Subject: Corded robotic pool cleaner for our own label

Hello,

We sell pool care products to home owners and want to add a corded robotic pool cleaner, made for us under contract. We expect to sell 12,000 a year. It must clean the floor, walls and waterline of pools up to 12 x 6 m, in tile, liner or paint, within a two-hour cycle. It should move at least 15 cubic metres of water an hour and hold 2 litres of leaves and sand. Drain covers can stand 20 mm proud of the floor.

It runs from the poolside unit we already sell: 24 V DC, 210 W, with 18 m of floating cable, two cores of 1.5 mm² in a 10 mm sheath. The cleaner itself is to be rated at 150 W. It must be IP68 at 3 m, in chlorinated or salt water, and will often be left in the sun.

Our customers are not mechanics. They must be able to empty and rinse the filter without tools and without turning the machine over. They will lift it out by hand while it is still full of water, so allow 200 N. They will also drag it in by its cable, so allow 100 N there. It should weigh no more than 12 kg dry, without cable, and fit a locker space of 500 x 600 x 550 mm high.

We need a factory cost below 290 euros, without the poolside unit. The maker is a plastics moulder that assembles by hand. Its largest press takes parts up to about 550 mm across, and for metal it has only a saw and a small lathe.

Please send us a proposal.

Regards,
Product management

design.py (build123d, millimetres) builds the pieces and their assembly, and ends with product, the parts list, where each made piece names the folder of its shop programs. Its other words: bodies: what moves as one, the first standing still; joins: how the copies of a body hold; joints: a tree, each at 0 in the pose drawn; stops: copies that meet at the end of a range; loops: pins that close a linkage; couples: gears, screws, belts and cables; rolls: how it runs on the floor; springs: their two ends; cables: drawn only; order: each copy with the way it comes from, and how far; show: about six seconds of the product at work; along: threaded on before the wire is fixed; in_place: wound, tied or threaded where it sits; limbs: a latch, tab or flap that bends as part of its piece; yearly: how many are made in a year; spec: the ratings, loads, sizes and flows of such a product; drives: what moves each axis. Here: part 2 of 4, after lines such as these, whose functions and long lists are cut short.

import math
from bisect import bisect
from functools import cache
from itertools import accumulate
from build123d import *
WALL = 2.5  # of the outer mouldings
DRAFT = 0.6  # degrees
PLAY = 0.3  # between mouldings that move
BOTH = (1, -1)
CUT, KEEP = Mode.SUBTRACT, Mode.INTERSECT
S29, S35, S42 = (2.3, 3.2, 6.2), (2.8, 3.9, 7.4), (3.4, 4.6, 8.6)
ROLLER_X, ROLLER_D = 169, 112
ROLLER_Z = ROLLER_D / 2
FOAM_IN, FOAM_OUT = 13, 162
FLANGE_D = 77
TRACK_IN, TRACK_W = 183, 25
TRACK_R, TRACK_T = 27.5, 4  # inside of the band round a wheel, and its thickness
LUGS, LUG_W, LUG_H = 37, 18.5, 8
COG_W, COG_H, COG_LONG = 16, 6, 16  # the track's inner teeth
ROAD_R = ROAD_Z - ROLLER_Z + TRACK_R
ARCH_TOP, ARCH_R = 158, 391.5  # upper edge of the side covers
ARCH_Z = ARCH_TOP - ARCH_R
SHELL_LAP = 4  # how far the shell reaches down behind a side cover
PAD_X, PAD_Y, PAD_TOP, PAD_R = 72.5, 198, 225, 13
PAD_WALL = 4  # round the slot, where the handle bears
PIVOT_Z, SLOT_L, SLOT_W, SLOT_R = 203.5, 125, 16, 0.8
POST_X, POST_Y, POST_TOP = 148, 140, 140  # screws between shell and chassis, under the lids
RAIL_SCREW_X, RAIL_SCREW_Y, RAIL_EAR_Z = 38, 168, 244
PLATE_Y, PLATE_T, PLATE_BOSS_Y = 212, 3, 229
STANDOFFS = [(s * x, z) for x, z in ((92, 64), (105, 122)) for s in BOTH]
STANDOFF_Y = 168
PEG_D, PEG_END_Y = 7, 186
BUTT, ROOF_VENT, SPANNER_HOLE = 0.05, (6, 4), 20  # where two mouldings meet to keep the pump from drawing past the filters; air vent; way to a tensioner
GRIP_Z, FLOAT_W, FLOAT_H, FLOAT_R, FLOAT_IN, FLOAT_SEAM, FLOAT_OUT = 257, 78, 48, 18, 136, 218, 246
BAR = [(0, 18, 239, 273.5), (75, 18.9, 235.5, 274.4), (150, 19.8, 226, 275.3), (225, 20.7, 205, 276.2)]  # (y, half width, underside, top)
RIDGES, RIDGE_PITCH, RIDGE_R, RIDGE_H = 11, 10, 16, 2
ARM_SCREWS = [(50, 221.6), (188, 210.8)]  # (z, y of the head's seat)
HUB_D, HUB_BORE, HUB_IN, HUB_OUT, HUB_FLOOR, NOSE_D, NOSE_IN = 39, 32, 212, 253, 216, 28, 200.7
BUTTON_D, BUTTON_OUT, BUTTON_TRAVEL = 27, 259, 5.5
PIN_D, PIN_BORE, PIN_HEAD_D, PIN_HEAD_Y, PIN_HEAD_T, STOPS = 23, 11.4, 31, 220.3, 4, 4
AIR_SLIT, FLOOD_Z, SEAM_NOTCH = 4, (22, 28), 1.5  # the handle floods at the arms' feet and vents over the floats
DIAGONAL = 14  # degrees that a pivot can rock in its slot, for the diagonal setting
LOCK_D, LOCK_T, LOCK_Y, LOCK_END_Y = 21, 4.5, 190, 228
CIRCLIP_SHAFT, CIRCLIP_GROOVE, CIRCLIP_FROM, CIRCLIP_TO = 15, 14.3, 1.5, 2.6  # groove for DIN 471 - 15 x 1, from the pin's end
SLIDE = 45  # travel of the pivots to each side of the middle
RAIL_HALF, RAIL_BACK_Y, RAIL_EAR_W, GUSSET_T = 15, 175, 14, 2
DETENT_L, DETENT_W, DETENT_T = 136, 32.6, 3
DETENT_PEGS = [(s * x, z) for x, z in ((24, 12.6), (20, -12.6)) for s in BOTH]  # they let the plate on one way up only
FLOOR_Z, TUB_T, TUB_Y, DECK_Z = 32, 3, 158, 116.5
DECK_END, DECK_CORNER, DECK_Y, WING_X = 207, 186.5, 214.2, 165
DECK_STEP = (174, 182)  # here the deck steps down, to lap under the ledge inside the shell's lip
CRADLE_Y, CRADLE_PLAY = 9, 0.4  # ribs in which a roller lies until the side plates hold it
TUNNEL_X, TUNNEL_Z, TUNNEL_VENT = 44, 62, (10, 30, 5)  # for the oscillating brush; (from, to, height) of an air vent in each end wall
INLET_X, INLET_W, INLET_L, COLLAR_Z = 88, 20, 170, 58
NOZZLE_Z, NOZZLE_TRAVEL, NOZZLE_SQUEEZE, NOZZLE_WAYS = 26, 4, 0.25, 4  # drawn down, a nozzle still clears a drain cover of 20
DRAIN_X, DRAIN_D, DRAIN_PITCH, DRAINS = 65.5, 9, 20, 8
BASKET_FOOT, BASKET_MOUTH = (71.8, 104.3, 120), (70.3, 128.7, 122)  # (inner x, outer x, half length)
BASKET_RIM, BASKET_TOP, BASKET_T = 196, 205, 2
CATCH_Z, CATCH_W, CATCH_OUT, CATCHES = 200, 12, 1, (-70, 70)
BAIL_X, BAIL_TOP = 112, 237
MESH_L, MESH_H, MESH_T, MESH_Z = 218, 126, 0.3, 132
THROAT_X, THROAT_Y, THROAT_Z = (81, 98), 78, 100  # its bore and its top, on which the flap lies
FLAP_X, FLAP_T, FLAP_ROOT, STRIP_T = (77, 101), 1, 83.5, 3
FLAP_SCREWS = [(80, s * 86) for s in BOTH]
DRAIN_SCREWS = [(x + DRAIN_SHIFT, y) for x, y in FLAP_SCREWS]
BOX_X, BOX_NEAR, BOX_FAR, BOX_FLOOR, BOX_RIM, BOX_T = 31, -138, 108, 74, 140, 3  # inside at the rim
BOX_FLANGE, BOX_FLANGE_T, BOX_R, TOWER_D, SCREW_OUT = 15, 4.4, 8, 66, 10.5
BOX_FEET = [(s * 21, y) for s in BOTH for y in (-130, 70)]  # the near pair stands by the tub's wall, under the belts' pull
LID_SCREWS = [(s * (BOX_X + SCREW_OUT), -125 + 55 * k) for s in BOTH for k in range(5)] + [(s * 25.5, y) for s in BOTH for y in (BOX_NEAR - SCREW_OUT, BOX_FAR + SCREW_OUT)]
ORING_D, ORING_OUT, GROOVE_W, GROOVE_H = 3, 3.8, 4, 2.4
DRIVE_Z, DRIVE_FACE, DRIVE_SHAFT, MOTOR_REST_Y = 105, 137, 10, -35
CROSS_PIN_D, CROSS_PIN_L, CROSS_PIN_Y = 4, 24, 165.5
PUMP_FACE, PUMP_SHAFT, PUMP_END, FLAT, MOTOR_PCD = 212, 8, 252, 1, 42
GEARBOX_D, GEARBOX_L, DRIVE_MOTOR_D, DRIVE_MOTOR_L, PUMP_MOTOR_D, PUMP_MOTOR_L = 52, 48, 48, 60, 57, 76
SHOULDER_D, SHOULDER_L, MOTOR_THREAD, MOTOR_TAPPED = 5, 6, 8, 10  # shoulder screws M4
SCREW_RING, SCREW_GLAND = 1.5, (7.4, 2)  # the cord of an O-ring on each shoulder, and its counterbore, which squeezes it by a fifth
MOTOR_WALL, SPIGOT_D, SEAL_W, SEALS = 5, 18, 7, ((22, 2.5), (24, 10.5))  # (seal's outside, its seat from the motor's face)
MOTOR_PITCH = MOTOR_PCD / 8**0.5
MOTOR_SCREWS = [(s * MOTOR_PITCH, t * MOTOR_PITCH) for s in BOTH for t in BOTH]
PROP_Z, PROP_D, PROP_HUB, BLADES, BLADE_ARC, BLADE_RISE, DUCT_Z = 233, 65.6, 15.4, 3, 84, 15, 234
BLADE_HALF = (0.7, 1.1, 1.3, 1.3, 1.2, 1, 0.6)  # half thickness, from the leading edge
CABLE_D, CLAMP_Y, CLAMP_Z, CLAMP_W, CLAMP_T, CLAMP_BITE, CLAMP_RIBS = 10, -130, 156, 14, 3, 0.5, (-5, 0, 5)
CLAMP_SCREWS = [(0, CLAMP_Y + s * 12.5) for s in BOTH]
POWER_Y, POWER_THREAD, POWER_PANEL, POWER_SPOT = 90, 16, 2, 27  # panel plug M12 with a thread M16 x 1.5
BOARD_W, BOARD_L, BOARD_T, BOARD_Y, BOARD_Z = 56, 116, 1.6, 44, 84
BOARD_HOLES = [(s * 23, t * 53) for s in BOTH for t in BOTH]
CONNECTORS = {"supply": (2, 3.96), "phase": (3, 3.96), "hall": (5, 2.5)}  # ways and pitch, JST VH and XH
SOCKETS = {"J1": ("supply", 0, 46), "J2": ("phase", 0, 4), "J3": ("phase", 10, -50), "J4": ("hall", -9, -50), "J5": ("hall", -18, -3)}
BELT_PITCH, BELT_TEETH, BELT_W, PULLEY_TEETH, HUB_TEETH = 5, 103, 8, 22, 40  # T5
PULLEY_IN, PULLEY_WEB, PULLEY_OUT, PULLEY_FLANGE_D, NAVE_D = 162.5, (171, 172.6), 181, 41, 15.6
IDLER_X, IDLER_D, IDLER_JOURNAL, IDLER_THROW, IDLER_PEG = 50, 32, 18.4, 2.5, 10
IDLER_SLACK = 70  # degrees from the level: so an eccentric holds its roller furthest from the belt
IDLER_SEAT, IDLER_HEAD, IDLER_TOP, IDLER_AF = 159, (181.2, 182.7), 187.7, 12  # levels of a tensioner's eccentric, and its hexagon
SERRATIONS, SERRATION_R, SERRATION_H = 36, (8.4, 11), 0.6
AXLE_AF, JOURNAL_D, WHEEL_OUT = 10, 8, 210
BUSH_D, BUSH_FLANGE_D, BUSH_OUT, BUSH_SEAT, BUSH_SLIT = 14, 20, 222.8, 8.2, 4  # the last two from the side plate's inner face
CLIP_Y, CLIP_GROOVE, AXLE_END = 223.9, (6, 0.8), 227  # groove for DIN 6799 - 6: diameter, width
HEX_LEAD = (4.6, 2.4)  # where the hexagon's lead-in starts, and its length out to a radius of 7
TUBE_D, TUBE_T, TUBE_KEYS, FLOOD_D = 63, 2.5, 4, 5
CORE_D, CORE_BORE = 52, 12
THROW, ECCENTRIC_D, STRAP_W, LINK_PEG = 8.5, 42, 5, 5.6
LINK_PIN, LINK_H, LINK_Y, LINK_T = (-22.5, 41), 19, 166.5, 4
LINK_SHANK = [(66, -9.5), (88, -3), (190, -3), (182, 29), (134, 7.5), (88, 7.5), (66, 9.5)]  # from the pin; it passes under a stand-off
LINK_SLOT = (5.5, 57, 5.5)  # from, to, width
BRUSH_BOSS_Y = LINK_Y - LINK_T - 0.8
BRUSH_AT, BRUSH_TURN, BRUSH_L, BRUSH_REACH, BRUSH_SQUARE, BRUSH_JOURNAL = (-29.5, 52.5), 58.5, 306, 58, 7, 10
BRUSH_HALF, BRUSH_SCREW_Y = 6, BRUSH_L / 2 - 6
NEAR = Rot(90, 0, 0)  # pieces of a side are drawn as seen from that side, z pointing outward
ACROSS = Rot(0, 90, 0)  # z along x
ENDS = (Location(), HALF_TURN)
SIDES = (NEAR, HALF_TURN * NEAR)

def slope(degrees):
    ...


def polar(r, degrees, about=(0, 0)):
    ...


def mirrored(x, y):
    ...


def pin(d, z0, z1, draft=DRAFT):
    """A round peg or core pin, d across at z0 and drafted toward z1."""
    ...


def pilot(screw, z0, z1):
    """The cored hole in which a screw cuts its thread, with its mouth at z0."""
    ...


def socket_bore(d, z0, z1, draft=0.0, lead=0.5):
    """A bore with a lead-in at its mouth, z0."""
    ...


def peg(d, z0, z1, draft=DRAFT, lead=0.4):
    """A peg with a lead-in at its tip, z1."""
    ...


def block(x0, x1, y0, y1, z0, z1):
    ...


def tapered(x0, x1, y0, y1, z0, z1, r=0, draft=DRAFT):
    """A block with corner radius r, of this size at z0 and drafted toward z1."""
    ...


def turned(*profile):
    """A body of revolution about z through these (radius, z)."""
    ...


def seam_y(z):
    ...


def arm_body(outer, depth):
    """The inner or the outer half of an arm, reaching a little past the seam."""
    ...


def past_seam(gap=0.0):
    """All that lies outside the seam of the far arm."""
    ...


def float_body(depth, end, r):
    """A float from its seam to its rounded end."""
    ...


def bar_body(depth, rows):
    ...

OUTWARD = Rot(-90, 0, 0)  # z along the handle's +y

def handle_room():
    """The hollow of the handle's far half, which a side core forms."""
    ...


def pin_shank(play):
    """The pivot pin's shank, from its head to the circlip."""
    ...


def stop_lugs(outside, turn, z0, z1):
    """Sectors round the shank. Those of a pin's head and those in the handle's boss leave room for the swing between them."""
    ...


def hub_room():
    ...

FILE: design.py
def make_handle():
    """Grip, floats, the inner halves of the arms and the pivot bosses in one."""
    with BuildPart() as end:
        add(float_body(0, FLOAT_IN, FLOAT_R))
        add(arm_body(False, 0))
        add([Pos(0, 0, z) * OUTWARD * turned((0, y), (3.4, y), (5.5, y + 4), (0, y + 4)) for z, y in ARM_SCREWS])
    ridge = NEAR * Solid.make_torus(RIDGE_R - 3.6, 3.6).rotate(Axis.Z, 90)
    with BuildPart() as handle:
        add(bar_body(0, [(-y, *row) for y, *row in BAR[:0:-1]] + BAR))
        spots = [RIDGE_PITCH * (k - RIDGES // 2) for k in range(RIDGES)]
        add([Pos(0, y, BAR[0][2] + RIDGE_R - RIDGE_H - (BAR[0][2] - BAR[1][2]) * (y / BAR[1][0]) ** 2) * ridge for y in spots])
        add([end.part, end.part.mirror(Plane.XZ)])
        add([place * past_seam() for place in ENDS], mode=CUT)
        hub = turned((0, NOSE_IN), (NOSE_D / 2 - 0.5, NOSE_IN), (NOSE_D / 2, NOSE_IN + 0.5), (NOSE_D / 2, HUB_IN - 0.3), (HUB_D / 2 - 0.6, HUB_IN), (HUB_D / 2 + 0.3, HUB_IN + 1), (HUB_D / 2 - 0.15, HUB_OUT - 0.6), (HUB_D / 2 - 0.7, HUB_OUT), (0, HUB_OUT))
        add([handle_room(), handle_room().mirror(Plane.XZ)], mode=CUT)
        add([place * OUTWARD * hub for place in ENDS])
        add([place * hub_room() for place in ENDS], mode=CUT)
        add([place * Pos(0, 0, z) * OUTWARD * pin(S35[1], y - 1, 250, 0) for place in ENDS for z, y in ARM_SCREWS], mode=CUT)
    return handle.part


@cache
def arm_cover_body(depth):
    with BuildPart() as body:
        add(float_body(depth, FLOAT_OUT, 7))
        add(arm_body(True, depth))
    return body.part


def seam_notches():
    """The air vent over a float, and the flood holes at an arm's foot.."""
    return [block(-AIR_SLIT / 2, AIR_SLIT / 2, 0, FLOAT_SEAM + SEAM_NOTCH, GRIP_Z, 300), block(-20, 20, 0, seam_y(FLOOD_Z[1]) + SEAM_NOTCH, *FLOOD_Z)]


def make_arm_cover():
    """The outer half of an arm, with the float's end cap."""
    with BuildPart() as room:
        add(arm_cover_body(WALL))
        add([Pos(0, 0, z) * OUTWARD * pin(S35[2], 210, 260, -DRAFT) for z, _ in ARM_SCREWS], mode=CUT)
    with BuildPart() as cover:
        add(arm_cover_body(0))
        add(room.part, mode=CUT)
        add(past_seam(), mode=KEEP)
        add(OUTWARD * pin(HUB_D + 0.9, HUB_IN, 260), mode=CUT)
        add(seam_notches(), mode=CUT)
        add([Pos(0, 0, z) * OUTWARD * pilot(S35, seam_y(z) - 1, y) for z, y in ((ARM_SCREWS[0][0], 248.6), (ARM_SCREWS[1][0], 244.6))], mode=CUT)
    return cover.part


def make_float():
    """Closed-cell foam in each end of the grip."""
    with BuildPart() as foam:
        add(float_body(WALL + 0.2, FLOAT_IN, FLOAT_R) & block(-50, 50, 0, FLOAT_SEAM, 200, 300))
        add(float_body(WALL + 0.2, FLOAT_OUT, 7) & block(-50, 50, FLOAT_SEAM, 300, 200, 300))
        for end in (FLOAT_IN, FLOAT_OUT):  # a slit leads the grip's air to the vent
            add(OUTWARD * tapered(-AIR_SLIT / 2, AIR_SLIT / 2, -300, -BAR[0][3] + 5, FLOAT_SEAM, end, draft=-DRAFT), mode=CUT)
    return Solid(foam.part.solid().wrapped)


def make_pivot_pin():
    """Slides in the shell's slot, with a circlip behind the wall, and rocks there on a ridged shoulder. The handle swings on its shank.."""
    shoulder, head, half = PAD_Y + PLAY - LOCK_Y, PIN_HEAD_Y - LOCK_Y, SLOT_W / 2 - 0.08
    with BuildPart() as waist:
        with BuildSketch(Plane.XZ):
            Polygon((0, shoulder), polar(PIN_D, 180 - DIAGONAL, (0, shoulder)), (-PIN_D, 0), (PIN_D, 0), polar(PIN_D, DIAGONAL, (0, shoulder)), align=None)
        extrude(amount=PIN_D, both=True)
        add(tapered(-PIN_D, PIN_D, -half, half, shoulder + 4, -1), mode=CUT)
    with BuildPart() as pivot:
        add(Pos(0, 0, -LOCK_Y) * pin_shank(0))
        add(waist.part, mode=CUT)
        add([peg(CIRCLIP_SHAFT, CIRCLIP_FROM, 0, 0), pin(CIRCLIP_GROOVE, CIRCLIP_FROM, CIRCLIP_TO, 0)])
        add(stop_lugs(PIN_HEAD_D, 0, head, head - PIN_HEAD_T))
        add(pin(PIN_BORE, 0, head + 1, -DRAFT), mode=CUT)
        with PolarLocations((PIN_D + PIN_BORE) / 4 + 0.2, 2 * STOPS):  # the head is cored out
            add(pin(2.4, head, head - 7), mode=CUT)
    return pivot.part


def make_lock_sleeve():
    """Its collar sits in one of the detent plate's seats until the button pushes it out.."""
    r, top = PIN_BORE / 2 - 0.15, LOCK_END_Y - LOCK_Y
    with BuildPart() as sleeve:
        add(turned((0, -LOCK_T), (LOCK_D / 2, -LOCK_T), (LOCK_D / 2, -0.5), (LOCK_D / 2 - 0.5, 0), (r, 0), (r - 0.35, top - 0.5), (r - 0.75, top), (0, top)))
        add([pin(7, top - 3, -LOCK_T - 1, -DRAFT), pin(S35[1], top - 4, top + 1, 0)], mode=CUT)
    return sleeve.part


BUTTON_SEAT = BUTTON_OUT - 6.5  # where the spring bears


def make_button():
    r, top, seat, rim = BUTTON_D / 2, BUTTON_OUT - LOCK_END_Y, BUTTON_SEAT - LOCK_END_Y, PIN_HEAD_Y + BUTTON_TRAVEL - LOCK_END_Y
    with BuildPart() as button:
        with BuildSketch(Plane.XZ):
            with BuildLine():
                face = ThreePointArc((0, top), (r * 0.6, top - 1.7), (r, top - 5.5))
                Polyline(face @ 1, (r + 0.35, rim), (r - 2.05, rim), (r - 2.4, seat), (6.4, seat), (6.2, seat + 3), (4, seat + 3.6), (S35[2] / 2, 0), (S35[0] / 2 + 0.1, 0), (S35[0] / 2 - 0.2, top - 2.4), (0, top - 2.4), face @ 0)
            make_face()
        revolve(axis=Axis.Z)
    return button.part


def make_detent_plate():
    """Three seats for the lock's collar. Its rim lies on the wall round the slot, so that the pump draws no water there.."""
    with BuildPart() as plate:
        with BuildSketch():
            SlotOverall(DETENT_L, DETENT_W)
            SlotCenterToCenter(2 * SLIDE, SLOT_W + 0.4, mode=CUT)
            with GridLocations(SLIDE, 0, 3, 1):
                Circle(LOCK_D / 2 + 0.4, mode=CUT)
            with Locations(*DETENT_PEGS):
                Circle(1.3, mode=CUT)
        extrude(amount=-DETENT_T)
        with BuildSketch():
            SlotOverall(DETENT_L, DETENT_W)
            SlotOverall(DETENT_L - 4, DETENT_W - 4, mode=CUT)
        extrude(amount=PAD_Y - LOCK_Y, taper=DRAFT)
        add(Pos(0, 0, PAD_Y - PAD_WALL - BUTT - LOCK_Y) * Rot(-DRAFT, 0, 0) * block(-80, 80, -20, 20, 0, 10), mode=CUT)  # it follows the wall's draft
    return plate.part


def make_handle_rail():
    """The dark channel behind the slot, whose ends stop the lock's collar at the outer seats; two gusseted ears hang it from the shell and hold it to the wall against the suction."""
    back, ear, inward, clear = RAIL_BACK_Y - LOCK_Y, RAIL_EAR_Z - PIVOT_Z, RAIL_SCREW_Y - LOCK_Y, RAIL_EAR_W / 2 - GUSSET_T
    with BuildPart() as rail:
        with BuildSketch(Plane.XY.offset(-DETENT_T)):
            SlotCenterToCenter(2 * SLIDE, 2 * RAIL_HALF)
        extrude(amount=back + DETENT_T, taper=1)
        with BuildSketch(Plane.XY.offset(-DETENT_T)):
            SlotOverall(2 * SLIDE + LOCK_D + 0.5, LOCK_D + 1.2)
        extrude(amount=back + DETENT_T + WALL, taper=1, mode=CUT)
        add([Pos(*at) * peg(2.4, -DETENT_T, -PLAY, 0) for at in DETENT_PEGS])
        for s in BOTH:
            x = s * RAIL_SCREW_X
            with BuildPart():
                with BuildSketch(Plane.YZ.offset(x)):
                    Polygon((-RAIL_HALF + 5, back + PLAY), (-RAIL_HALF + 5, back), (RAIL_HALF, inward - 5), (ear, inward - 5), (ear, back + PLAY), align=None)
                extrude(amount=RAIL_EAR_W / 2, both=True)
                add(tapered(x - RAIL_EAR_W / 2, x + RAIL_EAR_W / 2, -RAIL_HALF, ear + 5, back + PLAY, inward - 6), mode=KEEP)
                with BuildPart(mode=CUT):  # the screw's way between the gussets
                    with BuildSketch(Plane.YZ.offset(x)):
                        Polygon((-RAIL_HALF, back), (-RAIL_HALF, inward - 6), (ear - 2.97, inward - 6), (ear - 3.1, back - 2.7), (RAIL_HALF, back - 2.7), (RAIL_HALF - 5, back), align=None)
                    extrude(amount=RAIL_EAR_W / 2, both=True)
                    add(tapered(x - clear, x + clear, -RAIL_HALF, ear, back + PLAY, inward - 6, draft=-DRAFT), mode=KEEP)
            add(Pos(x, ear, inward) * Rot(90, 0, 0) * pin(S35[1], -1, 4, 0), mode=CUT)
    return rail.part


# ---------------------------------------------------------------- chassis and filters
def idler_place():
    """The height at which a tension roller takes up its belt's length, at the slack end of its eccentric's range."""
    low, high = 95.0, 125.0
    for _ in range(30):
        z = (low + high) / 2
        low, high = (z, high) if sum(run[-1] for run in belt_runs(z)) > BELT_TEETH * BELT_PITCH else (low, z)
    return IDLER_X, z


def pitch_r(teeth):
    return teeth * BELT_PITCH / (2 * math.pi)


def belt_runs(idler_z):
    """The front belt's pitch line, clockwise: (centre, radius, first angle, length) for an arc, (start, 0, heading, length) for a span."""
    wheels = [((0, DRIVE_Z), pitch_r(PULLEY_TEETH)), ((IDLER_X, idler_z), -IDLER_D / 2 - 0.5), ((ROLLER_X, ROLLER_Z), pitch_r(HUB_TEETH))]
    spans = []
    for (a, ra), (b, rb) in zip(wheels, wheels[1:] + wheels[:1]):
        heading = math.degrees(math.atan2(b[1] - a[1], b[0] - a[0]) + math.asin((rb - ra) / math.dist(a, b)))
        spans.append((polar(ra, heading + 90, a), 0, heading, math.sqrt(math.dist(a, b) ** 2 - (rb - ra) ** 2)))
    runs = []
    for (centre, r), before, after in zip(wheels, spans[-1:] + spans[:-1], spans):
        wrap = (before[2] - after[2]) % 360 if r > 0 else (after[2] - before[2] + 180) % 360 - 180
        runs += [(centre, r, before[2] + 90, abs(r) * math.radians(wrap)), after]
    return runs


IDLER_AT = idler_place()
IDLERS = [(s * IDLER_AT[0], IDLER_AT[1]) for s in BOTH]
IDLER_TURNS = (IDLER_SLACK, 180 - IDLER_SLACK)
IDLER_PEGS = [polar(-IDLER_THROW, turn, at) for turn, at in zip(IDLER_TURNS, IDLERS)]


def serration():
    """A radial tooth under z = 0."""
    with BuildPart() as tooth:
        with BuildSketch(Plane.YZ.offset(SERRATION_R[0])):
            Polygon((-SERRATION_H, 0), (0, -SERRATION_H), (SERRATION_H, 0), align=None)
        extrude(amount=SERRATION_R[1] - SERRATION_R[0])
    return tooth.part


def idler_seat():
    """A tensioner's peg, in a serrated seat with a rim that keeps the roller in its lane."""
    rim = IDLER_JOURNAL + 2 * IDLER_THROW + 1
    with BuildPart() as seat:
        add(pin(rim + 4.4, TUB_Y, PULLEY_IN - PLAY))
        add(pin(rim, IDLER_SEAT, PULLEY_IN, -DRAFT), mode=CUT)
        with Locations((0, 0, IDLER_SEAT)):
            with PolarLocations(0, SERRATIONS):
                add(serration(), mode=CUT)
        add(peg(IDLER_PEG, IDLER_SEAT, PULLEY_OUT - 0.5))
        add(pilot(S42, PULLEY_OUT - 0.5, IDLER_SEAT), mode=CUT)
    return seat.part


def deck_line(depth):
    """The deck's section from over a roller to its end, this far above its underside."""
    drop = TUB_T + BUTT
    return [(ROLLER_X, DECK_Z + depth), (DECK_STEP[0] + depth / 3, DECK_Z + depth), (DECK_STEP[1], DECK_Z + depth - drop), (300, DECK_Z + depth - drop)]


def deck_wing():
    """The deck's corner over a track, drawn as seen from its side."""
    with BuildPart() as wing:
        for y in (TUB_Y, DECK_Y):
            less = (y - TUB_Y) * slope(DRAFT)
            under, over = deck_line(less), deck_line(TUB_T - less)
            with BuildSketch(Plane.XY.offset(y)):
                Polygon((WING_X + less, under[0][1]), *under[1:], *over[:0:-1], (WING_X + less, over[0][1]), align=None)
        loft(ruled=True)
    return wing.part


def tunnel_vent(y0, y1):
    x0, x1, high = TUNNEL_VENT
    return tapered(x0, x1, TUNNEL_Z - PLAY - high, TUNNEL_Z - PLAY, y0, y1, r=2)


def tub_body(depth):
    """The tub, with a mudguard over each roller, this far inside its outer face."""
    guard = DECK_Z - ROLLER_Z + depth
    with BuildPart() as body:
        with BuildSketch(Plane.XZ) as section:
            with BuildLine():
                for s in BOTH:
                    foot, waist = (s * (ROLLER_X - guard - 0.5), FLOOR_Z + depth), (s * polar(guard, 178, (ROLLER_X, ROLLER_Z))[0], polar(guard, 178, (ROLLER_X, ROLLER_Z))[1])
                    middle = polar(guard, 135, (ROLLER_X, ROLLER_Z))
                    Polyline((0, TUNNEL_Z + depth), (s * (TUNNEL_X + depth), TUNNEL_Z + depth), (s * (TUNNEL_X + 1 + depth), FLOOR_Z + depth), foot, waist)
                    ThreePointArc(waist, (s * middle[0], middle[1]), (s * ROLLER_X, DECK_Z + depth))
                    Polyline(*[(s * x, z) for x, z in deck_line(depth)], (s * 300, 260), (0, 260))
            make_face()
            fillet(section.vertices().filter_by(lambda v: v.Y < FLOOR_Z + depth + 1 and abs(v.X) > 90), 4.5 - depth)
        extrude(amount=TUB_Y, both=True)
    return body.part


def tub_room(depth, draft=DRAFT):
    """The inside of the tub, between its side walls."""
    with BuildPart() as room:
        add(tub_body(depth))
        add(tapered(-310, 310, -TUB_Y + depth * 1.2, TUB_Y - depth * 1.2, FLOOR_Z, 261, draft=-draft), mode=KEEP)
    return room.part


def make_chassis():
    w, l = INLET_W / 2, INLET_L / 2
    with BuildPart() as chassis:
        add(tub_body(0))
        with BuildSketch(Plane.XZ):  # the side walls end under the side plates' roofs
            with Locations(Pos(0, ARCH_Z) * Rot(0, 0, -90)):
                Circle(ARCH_R - SHELL_LAP - 1)
            Polygon(*[(-x, z) for x, z in deck_line(TUB_T)], (-300, 0), (300, 0), *deck_line(TUB_T)[::-1], align=None)
        extrude(amount=200, both=True, mode=KEEP)
        add([side * wing for side in SIDES for wing in (deck_wing(), deck_wing().mirror(Plane.YZ))])
        cradle = tapered(ROLLER_X - ROLLER_D / 2 - 5, ROLLER_X + TUBE_D / 3, -1.3, 1.3, DECK_Z, ROLLER_Z + 2) - NEAR * Pos(ROLLER_X, ROLLER_Z) * pin(TUBE_D + 2 * CRADLE_PLAY, -5, 5, 0)
        add([end * Pos(0, s * CRADLE_Y) * cradle for end in ENDS for s in BOTH])
        with BuildSketch(Plane.XY.offset(FLOOR_Z - 1)):  # deck and wings follow the shell's skirt, so that the pump draws through the filters
            with BuildLine():
                for s in BOTH:
                    end = ThreePointArc((s * DECK_CORNER, -s * (DECK_Y + 1)), (s * DECK_END, 0), (s * DECK_CORNER, s * (DECK_Y + 1)))
                    Line(end @ 1, (-s * DECK_CORNER, s * (DECK_Y + 1)))
            make_face()
        extrude(amount=140, dir=(0, 0, 1), mode=KEEP)
        add(tub_room(TUB_T), mode=CUT)
        add([tapered(-TUNNEL_X - 2, TUNNEL_X + 2, s * (TUB_Y - 3.3), s * (TUB_Y + 0.4), TUNNEL_Z + 1, FLOOR_Z) & block(-60, 60, -TUB_Y, TUB_Y, 0, 99) for s in BOTH])
        with Locations(*ENDS):  # the collars in which the nozzles slide
            add(tapered(INLET_X - w - 4, INLET_X + w + 4, -l - 4, l + 4, FLOOR_Z + TUB_T, COLLAR_Z, r=7))
            add(tapered(INLET_X - w - 1.5, INLET_X + w + 1.5, -l - 1.5, l + 1.5, FLOOR_Z + TUB_T, COLLAR_Z + 1, r=4.5, draft=-DRAFT), mode=CUT)
            add(tapered(INLET_X - w, INLET_X + w, -l, l, FLOOR_Z - 1, FLOOR_Z + TUB_T + 1, r=3, draft=0), mode=CUT)
            add([Pos(*at) * pin(S29[2], FLOOR_Z + TUB_T, FLOOR_Z + 12) for at in DRAIN_SCREWS])
            add([Pos(*at) * pilot(S29, FLOOR_Z, FLOOR_Z + 10.2) for at in DRAIN_SCREWS], mode=CUT)
            with Locations((DRAIN_X, 0)):  # the tub runs empty here as it is lifted
                with GridLocations(0, DRAIN_PITCH, 1, DRAINS):
                    add(pin(DRAIN_D, FLOOR_Z - 1, FLOOR_Z + TUB_T + 1, 0), mode=CUT)
        add([Pos(*at) * pin(S42[2], POST_TOP, DECK_Z - 6, -DRAFT) & tub_body(1) for at in mirrored(POST_X, POST_Y)])
        add([Pos(*at) * pilot(S42, POST_TOP, DECK_Z + 0.5) for at in mirrored(POST_X, POST_Y)], mode=CUT)
        with Locations(*BOX_FEET):
            add(pin(S42[1], TUNNEL_Z - 1, TUNNEL_Z + 5, 0), mode=CUT)
        for side, s in zip(SIDES, BOTH):
            add([side * Pos(*at) * pin(S42[2], STANDOFF_Y, TUB_Y, -DRAFT) for at in STANDOFFS])
            add([side * Pos(*at) * pilot(S42, STANDOFF_Y, TUB_Y - 1.3) for at in STANDOFFS], mode=CUT)
            brush = side * Pos(s * BRUSH_AT[0], BRUSH_AT[1])
            add(brush * pin(BRUSH_JOURNAL + 5, TUB_Y, BRUSH_BOSS_Y))
            add(brush * socket_bore(BRUSH_JOURNAL + PLAY, BRUSH_BOSS_Y, TUB_Y - 5), mode=CUT)
            add(side * tunnel_vent(TUB_Y + 1, TUB_Y - 5), mode=CUT)
        add([NEAR * Pos(*at) * idler_seat() for at in IDLER_PEGS])
        add(NEAR * Pos(0, DRIVE_Z) * pin(DRIVE_SHAFT + 4, TUB_Y - 5, TUB_Y + 1, 0), mode=CUT)
    return chassis.part


def make_nozzle():
    """Rubber; it is drawn down toward the floor and stays there by its squeeze in the chassis. Three webs keep it open."""
    w, l, high, pitch = INLET_W / 2, INLET_L / 2, COLLAR_Z - NOZZLE_Z, (INLET_L - 2) / NOZZLE_WAYS
    with BuildPart() as nozzle:
        add(tapered(-w - NOZZLE_SQUEEZE, w + NOZZLE_SQUEEZE, -l - NOZZLE_SQUEEZE, l + NOZZLE_SQUEEZE, 0, high, r=3 + NOZZLE_SQUEEZE, draft=0))
        add(tapered(-w - 1.35, w + 1.35, -l - 1.35, l + 1.35, NOZZLE_TRAVEL + FLOOR_Z + TUB_T - NOZZLE_Z, high, r=4.3, draft=0))
        chamfer(nozzle.faces().sort_by(Axis.Z)[0].edges(), 0.8)
        with GridLocations(0, pitch, 1, NOZZLE_WAYS):
            add(tapered(-w + 2, w - 2, 1 - pitch / 2, pitch / 2 - 1, -1, high + 1, r=2), mode=CUT)
    return nozzle.part


def basket_body(depth, top=BASKET_TOP):
    with BuildPart() as body:
        for z in (COLLAR_Z + depth, BASKET_RIM, top):
            t, out = min((z - COLLAR_Z) / (BASKET_RIM - COLLAR_Z), 1), max(z - BASKET_RIM, 0) * slope(DRAFT) - depth
            x0, x1, y = (a + (b - a) * t for a, b in zip(BASKET_FOOT, BASKET_MOUTH))
            with BuildSketch(Plane(((x0 + x1) / 2, 0, z))):
                RectangleRounded(x1 - x0 + 2 * out, 2 * (y + out), 7 + out)
        loft(ruled=True)
    return body.part


def mesh_places():
    """The floors of the recesses in a basket's two long walls, z pointing outward."""
    t = (MESH_Z - COLLAR_Z) / (BASKET_RIM - COLLAR_Z)
    return [Plane((BASKET_FOOT[k] + (BASKET_MOUTH[k] - BASKET_FOOT[k]) * t - s * MESH_T, 0, MESH_Z), x_dir=(0, 1, 0), z_dir=(s * (BASKET_RIM - COLLAR_Z), 0, -s * (BASKET_MOUTH[k] - BASKET_FOOT[k]))).location for k, s in ((0, -1), (1, 1))]


def make_filter_mesh():
    """Polypropylene cloth, welded with a hot plate to the frame and to every bar of the finished basket."""
    with BuildPart() as mesh:
        with BuildSketch():
            RectangleRounded(MESH_L, MESH_H, 3)
        extrude(amount=MESH_T)
    return mesh.part


def throat(out, z0, z1):
    return tapered(THROAT_X[0] - out, THROAT_X[1] + out, -THROAT_Y - out, THROAT_Y + out, z0, z1, r=2 + out)


def make_filter_basket():
    """The water comes in through a raised throat; the dirt settles round it, under the level of the flap."""
    w, l = INLET_W / 2 + 4.3, INLET_L / 2 + 4.3
    with BuildPart() as basket:
        add(basket_body(0))
        add(basket_body(BASKET_T, BASKET_TOP + 1), mode=CUT)
        add(tapered(INLET_X - w - 1.9, INLET_X + w + 1.9, -l - 1.9, l + 1.9, COLLAR_Z, COLLAR_Z - 14, r=9))
        add(tapered(INLET_X - w + 0.2, INLET_X + w - 0.2, -l + 0.2, l - 0.2, COLLAR_Z, COLLAR_Z - 15, r=7, draft=-DRAFT), mode=CUT)
        with BuildSketch(Plane.YZ.offset(60)):
            with Locations((0, MESH_Z)):
                with GridLocations(54, 61, 4, 2):
                    RectangleRounded(48, 54, 3)
        extrude(amount=80, mode=CUT)
        add(throat(BASKET_T, COLLAR_Z + BASKET_T, THROAT_Z))
        with Locations(*FLAP_SCREWS):
            add(pin(S29[2] + 0.6, THROAT_Z, COLLAR_Z + BASKET_T, -DRAFT))
            add([pilot(S29, THROAT_Z, THROAT_Z - 10.5), pin(4.2, COLLAR_Z, THROAT_Z - 12.5)], mode=CUT)
        add(throat(0, COLLAR_Z, THROAT_Z + 1), mode=CUT)
        for at in CATCHES:  # four barbs for the cover, which let go when the long walls are squeezed
            for x, s in zip(BASKET_MOUTH, (-1, 1)):
                with BuildSketch(Plane.XZ.offset(-at)):
                    Polygon(*[(x - s, CATCH_Z), (x + s * CATCH_OUT, CATCH_Z), (x + s * CATCH_OUT, CATCH_Z + 0.6), (x - s * 0.1, CATCH_Z + 3), (x - s, CATCH_Z + 3)][::s], align=None)
                extrude(amount=CATCH_W / 2, both=True)
        with BuildSketch(*[Plane(place) for place in mesh_places()]):
            RectangleRounded(MESH_L + 2 * PLAY, MESH_H + 2 * PLAY, 3)
        extrude(amount=1, mode=CUT)
    return basket.part


def cover_skirt(out):
    """The basket's mouth, widened by out at the lower edge of its cover."""
    x0, x1, y = BASKET_MOUTH
    return x0 - out, x1 + out, -y - out, y + out


def bail_window(end):
    with BuildPart() as window:
        with BuildSketch(Plane.YZ.offset(BAIL_X - 2)):
            with Locations((0, BAIL_TOP - 8)):
                RectangleRounded(72, 19, 4, align=(Align.CENTER, Align.MAX))
        extrude(amount=end - BAIL_X + 2)
    return window.part


def make_filter_cover():
    """Its bail stands just under the finger cup of the shut lid, which so keeps the filter on its collar."""
    low, top = BASKET_RIM + 0.5, BASKET_TOP + BASKET_T
    with BuildPart() as cover:
        add(tapered(*cover_skirt(2.2), low, top, r=9.2))
        add(tapered(*cover_skirt(0.4), low, BASKET_TOP, r=7.4), mode=CUT)
        with BuildSketch(Plane.YZ.offset(60)):
            with Locations(*[(y, CATCH_Z + 1.45) for y in CATCHES]):
                Rectangle(CATCH_W + 1, 3.2)
        extrude(amount=80, mode=CUT)
        for z, thick, wide in ((top, 3.2, 104), (BAIL_TOP, 2.6, 88)):
            with BuildSketch(Plane((BAIL_X, 0, z))):
                Rectangle(thick, wide)
        loft(ruled=True)
        add(bail_window(BAIL_X + 2), mode=CUT)
    return cover.part


def make_valve_flap():
    """In a filter it lifts with the flow, and keeps the dirt in when the pump stops; under the drains the suction holds it shut."""
    with BuildPart() as flap:
        with BuildSketch():
            with Locations((sum(FLAP_X) / 2, 0)):
                RectangleRounded(FLAP_X[1] - FLAP_X[0], 2 * FLAP_SCREWS[0][1] + 12, 2)
            with Locations(*FLAP_SCREWS):
                Circle(1.5, mode=CUT)
        extrude(amount=FLAP_T)
    return flap.part


def make_flap_strip():
    with BuildPart() as strip:
        with BuildSketch():
            SlotOverall(2 * FLAP_SCREWS[0][1] + 10, 6.4, rotation=90)
            with Locations(*[(0, y) for _, y in FLAP_SCREWS]):
                Circle(S29[1] / 2, mode=CUT)
        extrude(amount=STRIP_T)
    return strip.part


# ---------------------------------------------------------------- motor box
def box_outline(out, z0, z1, draft=DRAFT):
    """The box's opening, widened by out at z0."""
    return tapered(-BOX_X - out, BOX_X + out, BOX_NEAR - out, BOX_FAR + out, z0, z1, r=BOX_R + out, draft=draft)


def seal_boss():
    return pin(SEALS[1][0] + 6, MOTOR_WALL, SEALS[1][1] + SEAL_W + 0.5)


def shaft_way():
    """A motor's spigot and two seals with grease between them sit in one stepped bore; four shoulder screws stand round it, each in an O-ring."""
    steps = [(0, -1), (SPIGOT_D / 2, -1), (SPIGOT_D / 2, SEALS[0][1])]
    for (d, z), top in zip(SEALS, (SEALS[1][1], SEALS[1][1] + SEAL_W + 0.5)):
        steps += [(d / 2, z), (d / 2, top - 0.5), (d / 2 + 0.5, top)]
    screw = pin(SHOULDER_D + 0.1, -1, MOTOR_WALL, 0) + socket_bore(SCREW_GLAND[0], MOTOR_WALL, MOTOR_WALL - SCREW_GLAND[1], lead=0.3)
    return [turned(*steps, (0, top)), *[Pos(*at) * screw for at in MOTOR_SCREWS]]


DRIVE_PLACE = NEAR * Pos(0, DRIVE_Z, DRIVE_FACE)

def make_motor_box():
    floor, under, pad = BOX_FLOOR + BOX_T, BOX_RIM - BOX_FLANGE_T, 4.5
    with BuildPart() as seat:  # a drafted rib with a flat pad at each of two screws of the gearmotor
        with BuildSketch(Plane.YZ):
            low, high = -MOTOR_PITCH, MOTOR_PITCH
            Polygon((-2, floor - DRIVE_Z), (0.1, floor - DRIVE_Z), (0, low - pad), (0, low + pad), (-0.2, high - pad - 1), (0, high - pad), (0, high + pad), (-2, high + pad), align=None)
        extrude(amount=pad, both=True)
    with BuildPart() as box:
        add(box_outline(BOX_T, BOX_RIM, BOX_FLOOR))
        fillet(box.faces().sort_by(Axis.Z)[0].edges(), 4.5)
        add(box_outline(BOX_FLANGE, BOX_RIM, under))
        add([Pos(*at) * pin(S35[2], under, BOX_RIM - 14) for at in LID_SCREWS])
        add([Pos(*at) * pin(S42[2], TUNNEL_Z + TUB_T, BOX_FLOOR, -DRAFT) for at in BOX_FEET])
        add(block(-20, 20, -DRIVE_FACE - MOTOR_WALL, BOX_NEAR - 1, DRIVE_Z - 20, under))
        add(Pos(0, -DRIVE_FACE - MOTOR_WALL, under) * Rot(-1, 0, 0) * block(-21, 21, -BOX_FLANGE, 0, -1, 0), mode=CUT)  # draft for the side core
        add(DRIVE_PLACE * seal_boss())
        with BuildPart(mode=CUT) as room:
            add(box_outline(0, BOX_RIM, floor))
            fillet(room.faces().sort_by(Axis.Z)[0].edges(), 1.5)
            add([Pos(x, -DRIVE_FACE, DRIVE_Z) * seat.part for x in (MOTOR_PITCH, -MOTOR_PITCH)], mode=CUT)
            add([Pos(x, BOARD_Y + y) * pin(S29[2], BOARD_Z, floor, -DRAFT) for x, y in BOARD_HOLES], mode=CUT)
            rest = tapered(-BOX_X - 1, BOX_X + 1, MOTOR_REST_Y - 1.2, MOTOR_REST_Y + 1.2, floor, DRIVE_Z - 8)  # a saddle carries the gearmotor's tail
            add(rest - NEAR * Pos(0, DRIVE_Z) * pin(DRIVE_MOTOR_D + 0.1, 0, DRIVE_FACE, 0), mode=CUT)
        add(box_outline(ORING_OUT + GROOVE_W / 2, BOX_RIM, BOX_RIM - GROOVE_H, 0) - box_outline(ORING_OUT - GROOVE_W / 2, BOX_RIM, BOX_RIM - GROOVE_H, 0), mode=CUT)
        add([DRIVE_PLACE * hole for hole in shaft_way()], mode=CUT)
        add([Pos(*at) * pilot(S35, BOX_RIM, BOX_RIM - 15) for at in LID_SCREWS], mode=CUT)
        add([Pos(*at) * pilot(S42, TUNNEL_Z + TUB_T, floor - 1.4) for at in BOX_FEET], mode=CUT)
        add([Pos(x, BOARD_Y + y) * pilot(S29, BOARD_Z, BOX_FLOOR + 1.4) for x, y in BOARD_HOLES], mode=CUT)
    return box.part


def tower(depth):
    return pin(TOWER_D - 2 * depth, PUMP_FACE + MOTOR_WALL * (1 - depth / BOX_T), BOX_RIM, -DRAFT)


def make_box_lid():
    top = BOX_RIM + BOX_T
    with BuildPart() as lid:
        add(box_outline(BOX_FLANGE, BOX_RIM, top, 0))
        add(tower(0))
        fillet(lid.faces().sort_by(Axis.Z)[-1].edges(), 4)
        add([tapered(s * 19, s * 21, y0, y1, top, top + 7) for s in BOTH for y0, y1 in ((BOX_NEAR, -26), (26, BOX_FAR))])
        add([tapered(-BOX_X, BOX_X, y - 1, y + 1, top, top + 6) for y in (-115, -85, -55, 55)])
        add(box_outline(-0.4, BOX_RIM, BOX_RIM - 2.5, 5) - box_outline(-2.4, BOX_RIM, BOX_RIM - 2.5, 0) - block(-40, 40, -25, 25, 0, 200))
        add(Pos(0, 0, PUMP_FACE) * seal_boss())
        add(tower(BOX_T), mode=CUT)
        add([Pos(0, 0, PUMP_FACE) * hole for hole in shaft_way()], mode=CUT)
        add([Pos(*at) * pin(S35[1], BOX_RIM - 1, top + 1, 0) for at in LID_SCREWS], mode=CUT)
        with Locations((0, POWER_Y)):  # for a panel plug's thread M16 x 1.5 and its locknut
            add([pin(POWER_THREAD + 0.2, BOX_RIM - 1, top + 1, 0), pin(POWER_SPOT, top - POWER_PANEL, BOX_RIM - 1, -20)], mode=CUT)
        add([tapered(x - 1, x + 1, CLAMP_Y - half, CLAMP_Y + half, top, CLAMP_Z) for x, half in zip(CLAMP_RIBS, (7.5, 11, 7.5))])  # the lower jaw of the cable's clamp
        add(Pos(0, CLAMP_Y, CLAMP_Z) * ACROSS * pin(CABLE_D - 2 * CLAMP_BITE, -CLAMP_W, CLAMP_W, 0), mode=CUT)
        with Locations(*CLAMP_SCREWS):
            add(pin(S42[2], CLAMP_Z, top, -DRAFT))
            add(pilot(S42, CLAMP_Z, top), mode=CUT)
    return lid.part


def make_cable_clamp():
    """Two screws draw it down on the box's lid; three ribs in each jaw then bite into the floating cable's sheath."""
    r, half = CABLE_D / 2, CLAMP_SCREWS[0][1] - CLAMP_Y
    with BuildPart() as clamp:
        with BuildSketch():
            RectangleRounded(CLAMP_W, 2 * half + 10, 3)
        extrude(amount=r + CLAMP_T, taper=DRAFT)
        with BuildSketch(Plane.YZ):
            Circle(r + CLAMP_T)
            Rectangle(2 * half + 12, 2 * CLAMP_T)
        extrude(amount=CLAMP_W, both=True, mode=KEEP)
        ends = (-CLAMP_W, *[x + s * 0.8 for x in CLAMP_RIBS for s in (-1, 1)], CLAMP_W)
        add([ACROSS * pin(CABLE_D - 2 * CLAMP_BITE * (k % 2), a, b, 0) for k, (a, b) in enumerate(zip(ends, ends[1:]))], mode=CUT)
        add([Pos(0, s * half) * pin(S42[1], -1, CLAMP_T + 1, 0) for s in BOTH], mode=CUT)
    return clamp.part


def flatted(d, z0, z1):
    """A shaft's end, with a flat toward +x."""
    return pin(d, z0, z1, 0) - block(d / 2 - FLAT, d, -d, d, min(z0, z1) - 1, max(z0, z1) + 1)


def blade_section(angle, r0, r1, low, high):
    """A radial cut through a propeller's blade, from low to high about its middle."""
    z = 4 + BLADE_RISE * angle / BLADE_ARC
    return Wire.make_polygon([(*polar(r, -angle), z + h) for r, h in ((r0, low), (r1, low), (r1, high), (r0, high))])


def blade_loft(r0, r1, faces):
    return Solid.make_loft([blade_section(BLADE_ARC * k / 6, r0, r1, *faces(t)) for k, t in enumerate(BLADE_HALF)])


def make_propeller():
    seat, top = PUMP_END - PROP_Z, PUMP_END - PROP_Z + 3
    with BuildPart() as blade:
        add(blade_loft(PROP_HUB / 2 - 2, PROP_D / 2 + 1, lambda t: (-t, t)))
        add(pin(PROP_D, 0, 30, 0), mode=KEEP)
        add(blade_loft(PROP_HUB / 2 - 1.5, PROP_HUB, lambda t: (-30, 0)) & pin(PROP_HUB + 0.9, top, 0))  # under a blade the hub's draft runs the other way
    with BuildPart() as propeller:
        add(pin(PROP_HUB, 0, top))
        with PolarLocations(0, BLADES):
            add(blade.part)
        add([shaft_bore(PUMP_SHAFT, -1, seat, seat), pin(3.3, seat - 1, top + 1, 0)], mode=CUT)
    return propeller.part


def make_board():
    with BuildPart() as board:
        with BuildSketch():
            RectangleRounded(BOARD_W, BOARD_L, 3)
            with Locations(*BOARD_HOLES):
                Circle(1.6, mode=CUT)
            for kind, x, y in SOCKETS.values():
                ways, pitch = CONNECTORS[kind]
                with Locations((x, y)):
                    with GridLocations(pitch, 0, ways, 1):
                        Circle(0.85 if pitch > 3 else 0.475, mode=CUT)
        extrude(amount=BOARD_T)
    return board.part


# ---------------------------------------------------------------- belts, rollers and tracks
TRACK_PITCH_R = TRACK_R + TRACK_T / 2
LUG_PITCH = (4 * ROLLER_X + 2 * math.pi * TRACK_PITCH_R) / LUGS
POCKETS = 8
ROLLER_TURN = math.degrees((0.5 * LUG_PITCH - ROLLER_X) % LUG_PITCH / TRACK_PITCH_R)  # as the track's teeth lie


def toothed(teeth):
    """The outline of a T5 pulley."""
    r = pitch_r(teeth) - 0.5
    with BuildSketch() as outline:
        Circle(r)
        with PolarLocations(0, teeth):
            Polygon((r - 1.5, -1), (r + 0.3, -1.85), (r + 0.3, 1.85), (r - 1.5, 1), align=None, mode=CUT)
    return outline.sketch


def waisted(outline, z0, waist, z1):
    """A bore of this outline at its waist, opening toward both ends."""
    with BuildPart() as bore:
        for end in {z0, z1} - {waist}:
            extrude(Pos(0, 0, waist) * outline, amount=end - waist, taper=-DRAFT)
    return bore.part


def axle_bore(length):
    with BuildSketch() as hexagon:
        RegularPolygon(AXLE_AF / 2 + 0.03, 6, major_radius=False)
    return waisted(hexagon.sketch, -1, length / 2, length + 1)


def shaft_bore(d, z0, waist, z1):
    """For a motor's shaft end with its flat."""
    with BuildSketch() as outline:
        Circle(d / 2 + 0.03)
        with Locations((d / 2 - FLAT + 0.03, 0)):
            Rectangle(d, d, align=(Align.MIN, Align.CENTER), mode=CUT)
    return waisted(outline.sketch, z0, waist, z1)


def make_drive_pulley():
    """Carries both belts, one on each side of its flange. It is driven by a cross pin, which its slot keeps in the shaft.."""
    web, top, slot = [y - PULLEY_IN for y in PULLEY_WEB], PULLEY_OUT + 0.5 - PULLEY_IN, CROSS_PIN_Y + CROSS_PIN_D / 2 - PULLEY_IN
    x, y = CROSS_PIN_L / 2 + 0.2, CROSS_PIN_D / 2 + 0.01
    with BuildSketch() as bore:
        Circle(DRIVE_SHAFT / 2 + 0.03)
    with BuildPart() as pulley:
        for z, end in zip(web, (0, top)):
            extrude(Pos(0, 0, z) * toothed(PULLEY_TEETH), amount=end - z, taper=DRAFT)
        add(pin(PULLEY_FLANGE_D, *web, 0))
        inner, outer = (pin(26, z, end, -DRAFT) - pin(NAVE_D, z, end) for z, end in ((web[0] - 0.3, -1), (web[1] + 0.3, top + 1)))
        add([inner - tapered(-20, 20, -y - 3, y + 3, web[0], -1), outer], mode=CUT)
        add([waisted(bore.sketch, -1, web[1], top + 1), tapered(-x, x, -y, y, slot, -1, draft=-DRAFT)], mode=CUT)
    return pulley.part


def make_belt():
    """Timing belt T5, as it lies from the drive pulley under a tension roller to a roller's hub.."""
    runs = belt_runs(IDLER_AT[1])
    starts = [0, *accumulate(run[-1] for run in runs)]

    def spot(s, out):
        s %= starts[-1]
        k = min(bisect(starts, s), len(runs)) - 1
        at, r, angle, _ = runs[k]
        return polar(r + out, angle - math.degrees((s - starts[k]) / r), at) if r else polar(out, angle + 90, polar(s - starts[k], angle, at))

    meshed = []
    for k, teeth, turn in ((0, PULLEY_TEETH, 0), (4, HUB_TEETH, ROLLER_TURN)):
        _, r, angle, length = runs[k]
        first = math.radians((angle - turn) % (360 / teeth)) * r
        meshed.append([starts[k] + first + BELT_PITCH * n for n in range(int((length - first) / BELT_PITCH) + 1)])
    upper = round((meshed[1][0] - meshed[0][-1]) / BELT_PITCH)
    lower = BELT_TEETH + 2 - upper - len(meshed[0]) - len(meshed[1])
    between = lambda a, b, n: [a + (b - a) * k / n for k in range(1, n)]
    teeth = meshed[0] + between(meshed[0][-1], meshed[1][0], upper) + meshed[1] + between(meshed[1][-1], meshed[0][0] + starts[-1], lower)
    with BuildPart() as belt:
        with BuildSketch():
            with BuildLine():
                for a, b, run in zip(starts, starts[1:], runs):
                    ThreePointArc(spot(a, 0.5), spot((a + b) / 2, 0.5), spot(b, 0.5)) if run[1] else Line(spot(a, 0.5), spot(b, 0.5))
            make_face()
            Polygon(*[spot(s + u, out) for s in teeth[::-1] for u, out in ((1.325, -0.48), (0.888, -1.7), (-0.888, -1.7), (-1.325, -0.48))], align=None, mode=CUT)
        extrude(amount=BELT_W, dir=(0, 0, 1))
    return belt.part


def make_tension_roller():
    """Stepped, and fitted either way round: its large end bears on one of the two belts.."""
    r, big, long, c = IDLER_JOURNAL / 2 + 0.05, IDLER_D / 2, PULLEY_OUT - PULLEY_IN, 0.6
    with BuildPart() as roller:
        add(turned((r, long / 2), (r + 0.1, c), (r + c, 0), (r + 2.2, 0), (r + 2.3, long / 2), (big, long / 2), (big - 0.1, long - c), (big - c, long), (big - 2, long), (big - 2.1, long / 2 + 2.3),
                   (r + 2.3, long / 2 + 2.3), (r + 2.2, long), (r + c, long), (r + 0.1, long - c)))
    return roller.part


def make_tension_eccentric():
    """A tension roller's axle. Turned by its hexagon, it takes up as much as 3.7 of belt."""
    head, top = [y - IDLER_SEAT for y in IDLER_HEAD], IDLER_TOP - IDLER_SEAT
    with BuildPart() as eccentric:
        with Locations((IDLER_THROW, 0)):
            add([peg(IDLER_JOURNAL, head[0], 0, lead=0.3), pin(IDLER_JOURNAL + 5, *head, 0)])
        with BuildSketch(Plane.XY.offset(head[1])):
            RegularPolygon(IDLER_AF / 2, 6, major_radius=False, rotation=30)
        extrude(amount=top - head[1], taper=DRAFT)
        add([Rot(0, 0, k * 720 / SERRATIONS) * serration() for k in (-1, 0, 1)])
        with BuildSketch(Plane.XY.offset(WALL)):
            with BuildLine():
                middle = CenterArc((0, 0), 8.3, -35, 70)
            SlotArc(middle, 2)
        extrude(amount=head[1] - WALL, dir=(0, 0, 1), taper=-DRAFT, mode=CUT)
        add([socket_bore(IDLER_PEG + 0.1, 0, head[0] - 0.2, DRAFT), pin(S42[1], head[0] - 1, top + 1, 0)], mode=CUT)
    return eccentric.part


def make_axle():
    r, root, end = JOURNAL_D / 2 - 0.02, CLIP_GROOVE[0] / 2, CLIP_Y + CLIP_GROOVE[1]
    half = [(7, WHEEL_OUT - HEX_LEAD[1]), (HEX_LEAD[0], WHEEL_OUT), (r, WHEEL_OUT), (r, CLIP_Y), (root, CLIP_Y), (root, end), (r, end), (r, AXLE_END - 0.5), (r - 0.5, AXLE_END), (0, AXLE_END)]
    with BuildPart() as axle:
        with BuildSketch():
            RegularPolygon(AXLE_AF / 2, 6, major_radius=False)
        extrude(amount=AXLE_END, both=True)
        add(turned(*[(x, -z) for x, z in half[::-1]], *half), mode=KEEP)
    return axle.part


TUBE_KEY_W, TUBE_KEY_H, TUBE_END = 3, 2.5, FOAM_OUT + 0.3


def make_roller_tube():
    """It floods and drains by four holes between the foam sleeves.."""
    with BuildPart() as tube:
        with BuildSketch():
            Circle(TUBE_D / 2)
            Circle(TUBE_D / 2 - TUBE_T, mode=CUT)
            with PolarLocations(TUBE_D / 2 - TUBE_T - TUBE_KEY_H, TUBE_KEYS):
                Rectangle(TUBE_KEY_H + 1, TUBE_KEY_W, align=(Align.MIN, Align.CENTER))
        extrude(amount=TUBE_END, both=True)
        with PolarLocations(0, TUBE_KEYS, 180 / TUBE_KEYS):
            add(ACROSS * pin(FLOOD_D, 0, TUBE_D, 0), mode=CUT)
    return tube.part


def make_roller_float():
    """Closed-cell foam in a roller's tube.."""
    with BuildPart() as foam:
        with BuildSketch():
            Circle(CORE_D / 2)
            Circle(CORE_BORE / 2, mode=CUT)
        extrude(amount=FOAM_OUT, both=True)
    return foam.part


def make_foam_sleeve():
    with BuildPart() as sleeve:
        with BuildSketch():
            Circle(ROLLER_D / 2)
            Circle(TUBE_D / 2 + 0.03, mode=CUT)
        extrude(amount=FOAM_OUT - FOAM_IN)
    return sleeve.part


HUB_WEB, HUB_TOP, PLUG_DISC = [y - PULLEY_IN for y in PULLEY_WEB], PULLEY_OUT - PULLEY_IN, LINK_Y - PLAY - PULLEY_IN
PLUG_BORE, PLUG_DEEP = 52.6, 15
LINK_TURN = math.degrees(math.atan2(ROLLER_Z - LINK_PIN[1], ROLLER_X - LINK_PIN[0]))


def tube_spigot():
    """The end that plugs into a roller's tube, under z = 0, with a slot for each key.."""
    r = TUBE_D / 2 - TUBE_T - 0.35
    with BuildPart() as spigot:
        add(turned((0, 0), (r, 0), (r - 0.15, 1 - PLUG_DEEP), (r - 1, -PLUG_DEEP), (0, -PLUG_DEEP)))
        with PolarLocations(0, TUBE_KEYS):
            add(tapered(20, 35, -TUBE_KEY_W / 2 - 0.1, TUBE_KEY_W / 2 + 0.1, 0, -PLUG_DEEP - 1, draft=-DRAFT), mode=CUT)
    return spigot.part


def spigot_room(top):
    """The hollow round the nave, out through the spigot.."""
    return pin(PLUG_BORE, top, -PLUG_DEEP - 1, -DRAFT) - pin(NAVE_D, top, 0)


def belt_wheel():
    """A hub's flange, and the teeth outside it."""
    with BuildPart() as wheel:
        add(pin(FLANGE_D, *HUB_WEB, 0))
        extrude(Pos(0, 0, HUB_WEB[1]) * toothed(HUB_TEETH), amount=HUB_TOP - HUB_WEB[1], taper=DRAFT)
        add(pin(55, HUB_WEB[1] + 0.4, HUB_TOP + 1, -DRAFT) - pin(NAVE_D, HUB_WEB[1] + 0.4, HUB_TOP + 1), mode=CUT)
    return wheel.part


def make_roller_hub():
    """Plugs into the tube, whose keys centre it; a belt runs between its flange and the foam."""
    with BuildPart() as hub:
        add(belt_wheel())
        extrude(Pos(0, 0, HUB_WEB[0]) * toothed(HUB_TEETH), amount=-HUB_WEB[0], taper=DRAFT)
        add(tube_spigot())
        add([spigot_room(HUB_WEB[0] - 0.4), axle_bore(HUB_TOP)], mode=CUT)
    return hub.part


def make_tube_plug():
    """In place of a hub's inner half."""
    with BuildPart() as plug:
        add([pin(TUBE_D, 0, PLUG_DISC), tube_spigot()])
        add([spigot_room(PLUG_DISC - WALL), axle_bore(PLUG_DISC)], mode=CUT)
    return plug.part


def make_eccentric_hub():
    """Takes the front belt outside its flange, and works the brush's link by an eccentric inside it."""
    face, at = HUB_WEB[0], Pos(*polar(THROW, LINK_TURN - ROLLER_TURN))
    with BuildPart() as hub:
        add([belt_wheel(), at * peg(ECCENTRIC_D, face, PLUG_DISC, lead=0.6)])
        add(at * pin(ECCENTRIC_D - 2 * WALL, face - 0.4, 0, -DRAFT) - pin(NAVE_D, face - 0.4, 0), mode=CUT)
        add(axle_bore(HUB_TOP), mode=CUT)
    return hub.part


def flange(z0, z1):
    with BuildPart() as disc:
        add(pin(FLANGE_D, z0, z1, 0))
        fillet(disc.edges().filter_by(GeomType.CIRCLE), 0.7)
    return disc.part


SPROCKET_TOP = TRACK_IN + COG_LONG + 0.5 - PULLEY_OUT
COG_R = (COG_W**2 / 4 + COG_H**2) / (2 * COG_H)


def make_track_sprocket():
    """The inner flange of a track wheel, and the pockets for the track's teeth."""
    base = TRACK_IN - 0.2 - PULLEY_OUT
    with BuildPart() as sprocket:
        add(pin(2 * TRACK_R, base, SPROCKET_TOP))
        with PolarLocations(TRACK_R - COG_H + COG_R, POCKETS):
            add(pin(2 * COG_R + 0.8, base, SPROCKET_TOP + 1, -DRAFT), mode=CUT)
        add(pin(38, base, SPROCKET_TOP + 1, -DRAFT) - pin(NAVE_D, base, SPROCKET_TOP + 1), mode=CUT)
        with PolarLocations(22, POCKETS, 180 / POCKETS):
            add(pin(2.6, base, SPROCKET_TOP + 1, -DRAFT), mode=CUT)
        add(flange(0, base))
        add(axle_bore(SPROCKET_TOP), mode=CUT)
    return sprocket.part


def make_wheel_flange():
    """The outer flange of a track wheel, and the plain rim for the track's edge."""
    top = WHEEL_OUT - PULLEY_OUT - SPROCKET_TOP
    base = TRACK_IN + TRACK_W + 0.2 - PULLEY_OUT - SPROCKET_TOP
    with BuildPart() as wheel:
        add(pin(2 * TRACK_R, base, 0))
        add(pin(2 * TRACK_R - 4.6, base, -1, -DRAFT) - pin(NAVE_D, base, -1), mode=CUT)
        add(flange(base, top))
        add(axle_bore(top), mode=CUT)
    return wheel.part


def bush_slits():
    """A cross that parts the bush's end into four fingers."""
    r, top = BUSH_D / 2 + 1, BUSH_OUT - PLATE_Y + 1
    return [tapered(-x, x, -y, y, BUSH_SLIT, top, draft=-DRAFT) for x, y in ((r, 0.6), (0.6, r))]


def make_bush():
    """Water-lubricated."""
    low, top, r, out, barb = WHEEL_OUT + PLAY - PLATE_Y, BUSH_OUT - PLATE_Y, JOURNAL_D / 2 + 0.1, BUSH_D / 2 - 0.08, BUSH_SEAT + 0.1
    with BuildPart() as bush:
        add(turned((r + 1, low), (BUSH_FLANGE_D / 2, low), (BUSH_FLANGE_D / 2, 0), (out, 0), (out, barb), (out + 0.45, barb), (out + 0.45, barb + 0.5), (out - 0.2, top),
                   (out - 1.2, top), (out - 1.3, BUSH_SLIT), (r, BUSH_SLIT), (r, low + 1)))
        add(bush_slits(), mode=CUT)
    return bush.part


def on_track(s):
    """The place s along the band's inside from the middle of the lower run; y points out of the loop."""
    bend, run = math.pi * TRACK_PITCH_R, 2 * ROLLER_X
    half, s = divmod(s + ROLLER_X, run + bend)
    place = Pos(min(s, run) - ROLLER_X, 0) * Rot(0, 0, 180 + math.degrees(max(s - run, 0) / TRACK_PITCH_R)) * Pos(0, TRACK_R)
    return Rot(0, 0, 180 * half) * place


def make_track():
    with BuildSketch() as lug:
        with BuildLine():
            crown = ThreePointArc((LUG_W / 2, TRACK_T + 3), (0, TRACK_T + LUG_H), (-LUG_W / 2, TRACK_T + 3))
            Polyline(crown @ 1, (-LUG_W / 2, 1), (LUG_W / 2, 1), crown @ 0)
        make_face()
    with BuildSketch() as cog:
        with BuildLine():
            crown = ThreePointArc((-COG_W / 2, 0), (0, -COG_H), (COG_W / 2, 0))
            Polyline(crown @ 1, (COG_W / 2, 1), (-COG_W / 2, 1), crown @ 0)
        make_face()
    with BuildPart() as track:
        with BuildSketch():
            SlotCenterToCenter(2 * ROLLER_X, 2 * (TRACK_R + TRACK_T))
            SlotCenterToCenter(2 * ROLLER_X, 2 * TRACK_R, mode=CUT)
            with Locations(*[on_track(k * LUG_PITCH) for k in range(LUGS)]):
                add(lug.sketch)
        extrude(amount=TRACK_W)
        with BuildSketch():
            with Locations(*[on_track((k + 0.5) * LUG_PITCH) for k in range(LUGS)]):
                add(cog.sketch)
        extrude(amount=COG_LONG)
    return track.part


ROAD_IN, ROAD_OUT = TRACK_IN + COG_LONG + 1, PLATE_Y - 4.2


def make_road_wheel():
    """Runs on the track's plain edge; z = 0 on its outer face."""
    low, end = ROAD_IN - ROAD_OUT, PEG_END_Y + 0.2 - ROAD_OUT
    with BuildPart() as wheel:
        add(turned((0, end), (5.9, end), (6.1, low), (ROAD_R - 0.5, low), (ROAD_R, low + 0.5), (ROAD_R, -0.5), (ROAD_R - 0.5, 0), (0, 0)))
        add([socket_bore(PEG_D + PLAY, 0, PEG_END_Y - 1 - ROAD_OUT, DRAFT), pin(2 * ROAD_R - 4.6, low + 2.4, 1, -DRAFT) - pin(12, low + 2.4, 1)], mode=CUT)
    return wheel.part


# ---------------------------------------------------------------- oscillating brush
ECCENTRIC_AT = polar(THROW, LINK_TURN, (ROLLER_X, ROLLER_Z))
STRAP_AT = (ECCENTRIC_AT[0] - LINK_PIN[0], ECCENTRIC_AT[1] - LINK_PIN[1])
LEVER_R = math.dist(BRUSH_AT, LINK_PIN)
LEVER_TURN = math.degrees(math.atan2(LINK_PIN[1] - BRUSH_AT[1], LINK_PIN[0] - BRUSH_AT[0])) - BRUSH_TURN
LEVER_Y, LEVER_T = LINK_Y - PLAY, 4


def make_brush_link():
    with BuildPart() as link:
        with BuildSketch():
            Circle(LINK_H / 2)
            Polygon((0, -LINK_H / 2), *LINK_SHANK, (0, LINK_H / 2), align=None)  # its shank and its strap round the eccentric
            with Locations(STRAP_AT):
                Circle(ECCENTRIC_D / 2 + STRAP_W)
            with Locations(((LINK_SLOT[0] + LINK_SLOT[1]) / 2, 0)):
                SlotOverall(LINK_SLOT[1] - LINK_SLOT[0], LINK_SLOT[2], mode=CUT)
        extrude(amount=LINK_T, taper=1)
        add(Pos(*STRAP_AT) * socket_bore(ECCENTRIC_D + PLAY, LINK_T, -1, DRAFT, lead=0.6), mode=CUT)
        add(peg(LINK_PEG, 0, -LEVER_T - 2 * PLAY, 0))
        add(pin(S29[0], 2.6, -LEVER_T - 1, 0), mode=CUT)
    return link.part


def brush_plug():
    """Journal and square of a brush's end; z = 0 on its outer face."""
    shoulder = BRUSH_L / 2 - LEVER_Y
    with BuildPart() as plug:
        add(pin(BRUSH_JOURNAL + 0.1, 0, shoulder))
        square = [s * (BRUSH_SQUARE / 2 - 0.05) for s in (-1, 1, -1, 1)]
        add(tapered(*square, shoulder, shoulder - 11, r=0.8))
        chamfer(plug.faces().sort_by(Axis.Z)[0].edges(), 0.4)
        add(pin(BRUSH_JOURNAL + 5, 0, -LEVER_T, 1))
    return plug.part


def plug_holes():
    """The plug's core, and the pilot of the screw that goes across bar and square."""
    return [pin(4.6, 1, BRUSH_L / 2 - LEVER_Y - 2.5, 1.2), Pos(0, 0, BRUSH_SCREW_Y - LEVER_Y) * ACROSS * pin(S29[0], -BRUSH_HALF, BRUSH_HALF, 0)]
